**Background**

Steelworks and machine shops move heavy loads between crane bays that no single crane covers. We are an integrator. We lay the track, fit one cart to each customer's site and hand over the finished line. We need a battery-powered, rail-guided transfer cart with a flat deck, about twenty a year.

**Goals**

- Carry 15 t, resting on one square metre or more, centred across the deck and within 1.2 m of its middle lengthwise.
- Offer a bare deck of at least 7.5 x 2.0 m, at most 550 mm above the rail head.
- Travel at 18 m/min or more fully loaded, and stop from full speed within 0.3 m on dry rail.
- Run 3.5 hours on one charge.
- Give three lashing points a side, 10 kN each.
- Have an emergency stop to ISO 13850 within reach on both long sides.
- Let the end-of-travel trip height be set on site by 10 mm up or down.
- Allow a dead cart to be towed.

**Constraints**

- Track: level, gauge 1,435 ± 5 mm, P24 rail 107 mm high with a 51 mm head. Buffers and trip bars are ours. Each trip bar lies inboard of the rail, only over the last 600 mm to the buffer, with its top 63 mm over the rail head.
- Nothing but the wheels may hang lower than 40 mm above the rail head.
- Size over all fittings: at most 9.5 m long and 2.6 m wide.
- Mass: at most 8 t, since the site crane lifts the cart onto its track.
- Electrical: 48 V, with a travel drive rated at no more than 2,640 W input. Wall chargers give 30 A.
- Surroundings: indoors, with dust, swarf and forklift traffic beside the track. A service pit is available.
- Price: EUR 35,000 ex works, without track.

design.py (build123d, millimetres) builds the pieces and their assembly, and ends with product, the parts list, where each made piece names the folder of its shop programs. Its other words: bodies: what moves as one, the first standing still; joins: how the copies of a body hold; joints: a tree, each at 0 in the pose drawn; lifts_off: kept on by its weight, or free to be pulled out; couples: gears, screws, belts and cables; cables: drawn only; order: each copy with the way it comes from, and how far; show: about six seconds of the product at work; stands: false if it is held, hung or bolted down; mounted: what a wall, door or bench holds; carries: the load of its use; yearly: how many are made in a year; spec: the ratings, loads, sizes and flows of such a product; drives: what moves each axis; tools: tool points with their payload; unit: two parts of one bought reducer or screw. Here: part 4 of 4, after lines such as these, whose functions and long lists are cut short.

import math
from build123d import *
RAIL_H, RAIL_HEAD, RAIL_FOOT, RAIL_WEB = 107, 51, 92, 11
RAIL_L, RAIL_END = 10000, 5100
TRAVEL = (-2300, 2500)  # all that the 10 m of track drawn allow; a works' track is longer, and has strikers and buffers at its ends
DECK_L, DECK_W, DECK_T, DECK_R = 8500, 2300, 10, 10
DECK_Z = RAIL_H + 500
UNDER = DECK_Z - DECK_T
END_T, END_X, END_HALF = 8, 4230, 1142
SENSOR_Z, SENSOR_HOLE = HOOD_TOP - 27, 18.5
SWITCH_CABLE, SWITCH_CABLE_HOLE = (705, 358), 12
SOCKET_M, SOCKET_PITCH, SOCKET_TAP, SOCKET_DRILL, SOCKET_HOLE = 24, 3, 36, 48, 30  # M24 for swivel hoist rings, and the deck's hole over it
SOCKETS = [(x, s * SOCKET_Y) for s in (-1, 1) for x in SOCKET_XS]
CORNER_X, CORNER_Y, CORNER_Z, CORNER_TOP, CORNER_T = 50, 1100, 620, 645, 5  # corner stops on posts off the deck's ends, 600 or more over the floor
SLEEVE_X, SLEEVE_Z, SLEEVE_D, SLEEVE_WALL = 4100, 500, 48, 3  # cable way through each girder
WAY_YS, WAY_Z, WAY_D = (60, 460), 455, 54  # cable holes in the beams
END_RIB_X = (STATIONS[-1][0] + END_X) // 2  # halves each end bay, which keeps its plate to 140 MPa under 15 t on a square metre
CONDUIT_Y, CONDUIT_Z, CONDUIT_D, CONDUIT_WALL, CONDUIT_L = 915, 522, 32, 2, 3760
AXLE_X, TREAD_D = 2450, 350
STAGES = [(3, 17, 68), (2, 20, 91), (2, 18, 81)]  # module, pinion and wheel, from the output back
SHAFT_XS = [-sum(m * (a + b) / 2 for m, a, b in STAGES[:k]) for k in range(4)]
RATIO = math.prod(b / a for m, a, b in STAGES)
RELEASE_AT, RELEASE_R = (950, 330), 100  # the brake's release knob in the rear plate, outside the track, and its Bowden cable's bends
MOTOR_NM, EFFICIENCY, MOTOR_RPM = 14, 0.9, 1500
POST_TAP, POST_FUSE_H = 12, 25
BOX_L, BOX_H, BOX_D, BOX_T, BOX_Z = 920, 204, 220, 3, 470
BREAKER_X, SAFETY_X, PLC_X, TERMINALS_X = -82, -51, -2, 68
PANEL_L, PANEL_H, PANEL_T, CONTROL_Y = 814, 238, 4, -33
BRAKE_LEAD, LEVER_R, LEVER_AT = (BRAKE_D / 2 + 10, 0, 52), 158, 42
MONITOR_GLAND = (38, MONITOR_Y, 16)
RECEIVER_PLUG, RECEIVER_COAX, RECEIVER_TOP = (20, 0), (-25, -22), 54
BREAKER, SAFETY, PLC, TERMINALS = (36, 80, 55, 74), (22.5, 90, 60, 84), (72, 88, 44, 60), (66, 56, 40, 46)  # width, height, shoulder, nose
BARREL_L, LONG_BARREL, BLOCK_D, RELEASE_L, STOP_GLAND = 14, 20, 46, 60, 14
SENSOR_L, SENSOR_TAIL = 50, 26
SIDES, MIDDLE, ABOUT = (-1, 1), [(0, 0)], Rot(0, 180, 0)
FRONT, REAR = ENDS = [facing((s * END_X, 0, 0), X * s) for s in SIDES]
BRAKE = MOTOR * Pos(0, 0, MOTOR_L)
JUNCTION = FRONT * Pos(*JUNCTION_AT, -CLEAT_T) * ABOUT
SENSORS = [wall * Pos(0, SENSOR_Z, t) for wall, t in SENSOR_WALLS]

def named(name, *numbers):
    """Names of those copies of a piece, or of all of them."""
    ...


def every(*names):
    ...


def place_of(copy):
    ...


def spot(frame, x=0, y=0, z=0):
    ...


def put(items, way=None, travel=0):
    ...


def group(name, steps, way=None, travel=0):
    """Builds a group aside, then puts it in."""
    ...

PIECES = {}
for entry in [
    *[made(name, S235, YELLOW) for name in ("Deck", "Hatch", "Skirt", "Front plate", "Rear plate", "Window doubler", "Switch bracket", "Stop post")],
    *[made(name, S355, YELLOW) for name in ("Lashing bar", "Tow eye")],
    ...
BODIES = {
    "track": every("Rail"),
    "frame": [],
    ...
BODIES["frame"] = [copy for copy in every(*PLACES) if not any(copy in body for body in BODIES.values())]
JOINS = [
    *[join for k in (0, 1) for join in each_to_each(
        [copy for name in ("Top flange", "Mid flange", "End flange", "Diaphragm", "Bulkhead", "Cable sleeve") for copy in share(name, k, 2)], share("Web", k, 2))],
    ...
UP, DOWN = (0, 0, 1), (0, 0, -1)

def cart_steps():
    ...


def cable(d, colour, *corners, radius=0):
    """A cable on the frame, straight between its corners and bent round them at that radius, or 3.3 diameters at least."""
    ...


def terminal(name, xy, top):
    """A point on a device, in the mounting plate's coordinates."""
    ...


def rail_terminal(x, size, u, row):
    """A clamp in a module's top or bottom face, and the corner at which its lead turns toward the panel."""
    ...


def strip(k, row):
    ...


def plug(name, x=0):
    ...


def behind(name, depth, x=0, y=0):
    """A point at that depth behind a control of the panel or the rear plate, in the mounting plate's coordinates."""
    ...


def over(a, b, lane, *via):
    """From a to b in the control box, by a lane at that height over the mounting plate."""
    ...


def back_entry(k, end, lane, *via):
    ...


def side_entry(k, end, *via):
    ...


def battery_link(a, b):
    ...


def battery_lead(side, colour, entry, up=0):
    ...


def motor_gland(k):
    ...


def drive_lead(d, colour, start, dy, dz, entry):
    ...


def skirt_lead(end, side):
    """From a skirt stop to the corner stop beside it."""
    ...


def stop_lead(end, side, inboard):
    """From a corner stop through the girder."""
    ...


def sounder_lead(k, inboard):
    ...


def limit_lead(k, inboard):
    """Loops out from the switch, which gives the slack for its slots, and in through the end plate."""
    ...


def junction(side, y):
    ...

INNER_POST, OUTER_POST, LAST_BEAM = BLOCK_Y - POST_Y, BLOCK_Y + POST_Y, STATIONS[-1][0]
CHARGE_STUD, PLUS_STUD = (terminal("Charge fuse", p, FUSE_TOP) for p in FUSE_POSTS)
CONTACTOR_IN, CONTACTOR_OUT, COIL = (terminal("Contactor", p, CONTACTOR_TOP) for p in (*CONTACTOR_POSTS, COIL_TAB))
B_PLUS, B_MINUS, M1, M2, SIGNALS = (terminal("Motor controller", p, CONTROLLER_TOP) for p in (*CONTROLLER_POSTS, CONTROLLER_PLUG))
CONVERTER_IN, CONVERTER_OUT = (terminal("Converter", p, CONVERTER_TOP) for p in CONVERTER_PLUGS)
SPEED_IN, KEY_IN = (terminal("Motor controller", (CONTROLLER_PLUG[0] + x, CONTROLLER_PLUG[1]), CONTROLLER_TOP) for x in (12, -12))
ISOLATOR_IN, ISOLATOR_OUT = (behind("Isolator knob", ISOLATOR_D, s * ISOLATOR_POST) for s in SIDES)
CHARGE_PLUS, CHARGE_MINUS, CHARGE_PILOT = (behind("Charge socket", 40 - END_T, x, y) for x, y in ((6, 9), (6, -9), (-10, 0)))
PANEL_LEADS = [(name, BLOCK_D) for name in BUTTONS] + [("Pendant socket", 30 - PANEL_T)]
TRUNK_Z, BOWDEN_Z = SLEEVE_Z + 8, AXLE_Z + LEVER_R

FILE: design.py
# Rails and circuits
#   48 V: eight blocks in series, 200 Ah, not earthed; 55 A rated, 110 A peak, in 16 mm2 cable: plus, 80 A slow fuse on the post, isolator,
#     contactor, controller, minus. The motor hangs on the controller's M1 and M2; the controller gives 110 A for 10 s, then 55 A.
#     Behind the isolator a 40 A fuse guards the 6 mm2 leads to the 50 A charge socket and to the 10 A breaker. The breaker feeds converter,
#     gauge and the controller's key input, which charges its capacitors before the contactor closes. The 30 A charger stays on the wall.
#   24 V: from the converter, 8 A, to the relay board (J1, fuse 4 A), and from J4 to safety relay, PLC, receiver, sensors and sounders.
#   Stop chain, two channels into the safety relay: key switch, panel stop, four skirt stops, each in series with the corner stop beside it, the charge socket's pilot contacts (no travel
#     while plugged in), the switch at the brake's release lever (no travel while it is wound off), the pendant's stop (the socket's cap
#     bridges it), and the receiver's stop relays. Start resets the relay only through the contactor's mirror contact, so welded tips are found.
#     One output feeds the contactor's coil (0.5 A); the other is RUN (J2), the only source of both travel commands and of the brake's 1.25 A (J3).
#   Mode selector, three poles, all closed for the pendant: two bridge the receiver's stop relays, one in each channel; the third is the
#     PLC's input, which then takes the pendant's keys and none of the transmitter's.
#   Travel is commanded only by the hold-to-run keys of transmitter or pendant, which the operator carries beside the track; each has stop and
#     start too. They are PLC inputs, as the speed knob is, and the PLC asks for travel only after the keys were seen released.
#   Speed: the PLC's 0 to 10 V output and its 0 V go to the controller: 0 to 20 m/min by the knob, 3 m/min on the keys' first step.
#   Direction: RUN, motor's thermal switch (J3), the PLC's output (J5), that direction's latch K2 or K3, the second contact of that direction's
#     limit switch (J7 near end, J8 far end), controller (J6). The brake relay K4 is fed by the direction given, so whatever breaks this path
#     also closes the brake, with no help from the PLC: 21 t stop in 0.12 m. A usual stop ramps the speed to 0 before the direction is taken away.
#   A latch holds itself through the obstacle sensor and the limit switch's first contact at its leading end. Once dropped it stays so until
#     start is pressed with both closed; start bridges neither, and the way back stays free. A broken lead stops the cart.
#   Strikers belong to the track, as its buffers do: at each end a ramped steel bar, 30 wide, inboard of the rail that the leading switch runs by,
#     its top 63 over the rail's. It turns the lever 40 degrees (the contacts open at 20), clears the end plate by 19, and runs the last 600 of
#     travel to the buffer, so it can't be overrun, and the wheels stay 1 m short of it. The obstacle sensor, which sees the buffer, is the final limit.
#   With no power, the release knob lifts the brake by its Bowden cable and stays set, for towing; the isolator is locked off first.
#     The safety relay can't be reset until the knob is wound back and the lever has returned.
#   The near end's devices meet in the junction box, and reach the terminal block by the 12-core trunk in the conduit. The sounders are PLC outputs.
#   The panel's leads are plugged at their far ends, and are long enough to draw it 250 out and reach the plugs.
#   Transmitter and pendant, the yellow label behind the panel's stop, the lines painted across the deck, lugs, post covers, plugs and the ties
#     that hold the cables to the frame aren't drawn
CABLES = [
    *[battery_link((k, s * y), (k + 1, s * y)) for s in SIDES for k, y in enumerate((OUTER_POST, INNER_POST, OUTER_POST))],
    battery_link((0, -INNER_POST), (0, INNER_POST)),
    battery_lead(-1, "red", back_entry(0, ISOLATOR_IN, 50), POST_FUSE_H),
    battery_lead(1, "black", back_entry(1, B_MINUS, 128)),
    cable(10, "red", *over(ISOLATOR_OUT, CONTACTOR_IN, 115)),

    cable(10, "red", *over(CONTACTOR_OUT, B_PLUS, 115)),
    drive_lead(10, "red", motor_gland(1), 8, 6, back_entry(2, M1, 142)),
    drive_lead(10, "black", motor_gland(2), -8, 6, back_entry(4, M2, 155)),
    drive_lead(6, "grey", motor_gland(0), 6, -10, back_entry(3, plug("J3", -5), 94, (-230, -40))),
    drive_lead(6, "black", [spot(BRAKE, *BRAKE_LEAD), spot(BRAKE, BRAKE_LEAD[0] + 50, *BRAKE_LEAD[1:]), spot(BRAKE, 190, 150, 120)], -6, -10,
               back_entry(5, plug("J3", 5), 68)),
    cable(7, "black", spot(BRAKE, 0, LEVER_R, -15), (AXLE_X + SHAFT_XS[-1], WAY_YS[0], BOWDEN_Z), (AXLE_X + 350, WAY_YS[0], WAY_Z), (LAST_BEAM - 200, WAY_YS[1], WAY_Z),
          (LAST_BEAM + 100, WAY_YS[1], WAY_Z), (END_RIB_X, 560, RELEASE_AT[1] - 10), (END_RIB_X + 50, *RELEASE_AT), (END_X + END_T - RELEASE_L, *RELEASE_AT), radius=RELEASE_R),
    cable(6, "grey", *[spot(BRAKE * Pos(*MONITOR_GLAND), out) for out in (0, 50)], (AXLE_X - 250, -180, WAY_Z + 12), (AXLE_X - 250, WAY_YS[0], WAY_Z + 12),
          (AXLE_X + 350, WAY_YS[0], WAY_Z + 12), (LAST_BEAM - 200, WAY_YS[1], WAY_Z + 12), (LAST_BEAM + 100, WAY_YS[1], WAY_Z + 12), (END_RIB_X + 100, 560, WAY_Z - 30),
          *side_entry(5, strip(4, -1), (425, -5), (375, -45))),
    cable(6, "red", *over(CONTACTOR_IN, PLUS_STUD, 102)),
    cable(6, "red", *over(CHARGE_PLUS, CHARGE_STUD, 100)),
    cable(6, "black", *over(CHARGE_MINUS, B_MINUS, 106)),
    cable(4, "grey", *over(CHARGE_PILOT, strip(2, -1), 136)),
    cable(5, "red", *over(CHARGE_STUD, rail_terminal(BREAKER_X, BREAKER, -9, -1), 114)),
    cable(5, "black", *over(B_MINUS, rail_terminal(BREAKER_X, BREAKER, 9, -1), 114)),
    cable(5, "grey", *over(rail_terminal(BREAKER_X, BREAKER, -9, 1), CONVERTER_IN, 80)),
    cable(3, "red", *over(rail_terminal(BREAKER_X, BREAKER, 0, 1), KEY_IN, 88)),
    cable(4, "grey", *over(rail_terminal(BREAKER_X, BREAKER, 9, 1), behind("Charge gauge", 40 - PANEL_T), 78, (200, 40))),
    cable(5, "grey", *over(CONVERTER_OUT, plug("J1"), 62)),
    cable(6, "grey", *over(rail_terminal(SAFETY_X, SAFETY, 0, -1), strip(3, -1), 88, (350, -20))),
    cable(5, "grey", *over(rail_terminal(SAFETY_X, SAFETY, -5, 1), COIL, 96)),
    cable(4, "grey", *over(rail_terminal(SAFETY_X, SAFETY, 5, 1), plug("J2"), 78)),
    cable(6, "grey", *over(plug("J4", 2.5), strip(0, 1), 88)),
    cable(5, "grey", *over(plug("J7"), strip(1, 1), 78, (300, -30))),
    cable(6, "grey", *over(plug("J5"), rail_terminal(PLC_X, PLC, 10, 1), 72)),
    cable(4, "grey", *over(plug("J6", 2.5), SIGNALS, 84)),
    cable(4, "grey", *over(rail_terminal(PLC_X, PLC, -20, 1), SPEED_IN, 84)),
    cable(6, "grey", *over(rail_terminal(PLC_X, PLC, -10, -1), strip(0, -1), 72)),
    cable(6, "grey", *over(terminal("Radio receiver", RECEIVER_PLUG, RECEIVER_TOP), strip(1, -1), 78)),
    *[cable(4, "grey", *over(behind(*a, 5), behind(*b, -5), 148)) for a, b in zip(PANEL_LEADS, PANEL_LEADS[1:])],
    cable(5, "black", *over((0, SENSOR_Z - BOX_Z, behind("Key switch", SENSOR_TAIL - PANEL_T)[2]), behind("Key switch", BLOCK_D, 0, 12), 146)),
    cable(9, "grey", *over(behind("Panel stop button", BLOCK_D, -6), strip(6, -1), 130, (310, -50))),
    cable(3, "black", *over(behind("Aerial", 22 - PANEL_T), terminal("Radio receiver", RECEIVER_COAX, RECEIVER_TOP), 106)),
    cable(10, "grey", *reversed(junction(-1, 36)), (-SLEEVE_X, -500, TRUNK_Z), (-SLEEVE_X, -CONDUIT_Y, TRUNK_Z), (-CONDUIT_L - 150, -CONDUIT_Y, CONDUIT_Z),
          (CONDUIT_L + 150, -CONDUIT_Y, CONDUIT_Z), (SLEEVE_X, -CONDUIT_Y, TRUNK_Z), (SLEEVE_X, -570, TRUNK_Z), *side_entry(0, strip(2, 1), (-270, 80), (120, 90))),
    stop_lead(1, -1, side_entry(1, strip(3, 1), (-380, -90), (200, -70))),
    stop_lead(1, 1, side_entry(3, strip(5, 1))),
    *[skirt_lead(end, side) for end in SIDES for side in SIDES],
    sounder_lead(2, side_entry(2, strip(4, 1), (-350, -80))),
    sounder_lead(3, side_entry(4, strip(6, 1))),
    *[stop_lead(-1, side, junction(side, 12)) for side in SIDES],
    *[sounder_lead(k, [spot(JUNCTION, side * 220, -12, 85), *junction(side, -12)]) for k, side in ((0, 1), (1, -1))],
    cable(5, "black", *[spot(SENSORS[0], z=-SENSOR_TAIL - back) for back in (0, 40)], *junction(1, 36)),
    limit_lead(0, [spot(FRONT, 460, SWITCH_CABLE[1], -42), *junction(-1, -36)]),
    limit_lead(1, [spot(REAR, 580, SWITCH_CABLE[1], -42), *side_entry(6, plug("J8"))]),
]

# Load zone: the rating plate gives 15 t, centred across the deck and within 1200 of its middle, 1250 inside the axles. There a wheel bears about 72 kN (77.7 allowed).
# Lines painted across the deck show the same limits.
PAYLOAD_KG, LIFTING_N = 15000, 40000
PULL = MOTOR_NM * RATIO * EFFICIENCY / (TREAD_D / 2000)
ROLL = math.degrees(2 / TREAD_D)  # degrees about +y for each mm toward +x: the treads roll on the fixed rails
STEP_RATIOS = [-wheel / pinion for _, pinion, wheel in STAGES]

product = {
    "name": "Battery rail transfer cart, 15 t",
    "yearly": 20,
    "pieces": PIECES,
    "bodies": BODIES,
    "joins": JOINS,
    "joints": [
        {"name": "travel", "type": "slide", "on": "track", "moves": "frame", "at": [0, 0, RAIL_H], "axis": [1, 0, 0], "range": list(TRAVEL), "lifts_off": True},
        *[{"name": body, "type": "hinge", "on": "frame", "moves": body, "at": list(place_of(BODIES[body][0]).position), "axis": [0, 1, 0]} for body in list(BODIES)[2:]],
    ],
    "couples": [
        {"follows": "axle", "drive": "travel", "between": ["Wheel-3", "Rail-1"], "friction": True, "ratio": ROLL},
        {"follows": "right idler", "drive": "travel", "between": ["Wheel-1", "Rail-1"], "friction": True, "ratio": ROLL},
        {"follows": "left idler", "drive": "travel", "between": ["Wheel-2", "Rail-2"], "friction": True, "ratio": ROLL},
        {"follows": "third shaft", "drive": "axle", "ratio": STEP_RATIOS[0], "between": ["Reducer third shaft-1", "Reducer output shaft-1"], "unit": True},
        {"follows": "second shaft", "drive": "third shaft", "ratio": STEP_RATIOS[1], "between": ["Reducer second shaft-1", "Reducer third shaft-1"], "unit": True},
        {"follows": "rotor", "drive": "second shaft", "ratio": STEP_RATIOS[2], "between": ["Reducer input shaft-1", "Reducer second shaft-1"], "unit": True},
    ],
    "drives": [{"joint": "travel", "by": ["Motor case-1", "Motor armature-1"], "rated": round(PULL, -2), "peak": round(2 * PULL, -2),
                "speed": round(MOTOR_RPM / RATIO / 60 * math.pi * TREAD_D), "brake": True}],
    "tools": [{"on": "Deck-1", "at": [0, 0, DECK_Z], "payload_kg": PAYLOAD_KG}],
    "cables": CABLES,
    "order": put(named("Rail")) + group("cart", cart_steps(), UP, 200),
    "show": [{"move": {"travel": 2450}, "seconds": 7.4, "steady": True}, {"move": {"travel": 2150}, "seconds": 1.6}],
    "carries": [{"on": ["Deck-1"], "newtons": round(PAYLOAD_KG * 9.81)}],  # in the load zone, and spread over a square metre or more, not on one spot
    "stands": False,
    "mounted": every("Rail"),
    # The watts are the motor's rated input; running at full load takes about 1.5 kW, which the battery gives for 5 hours.
    "spec": {"grams": 7489000, "size": [RAIL_L, DECK_W, CORNER_TOP], "volts": 48, "watts": 2640, "run_hours": 3.5,
             "loads": [{"on": "Lifting socket-1", "newtons": LIFTING_N, "way": [0, 0, 1], "at": [*SOCKETS[0], UNDER - SOCKET_TAP / 2]}]},
}
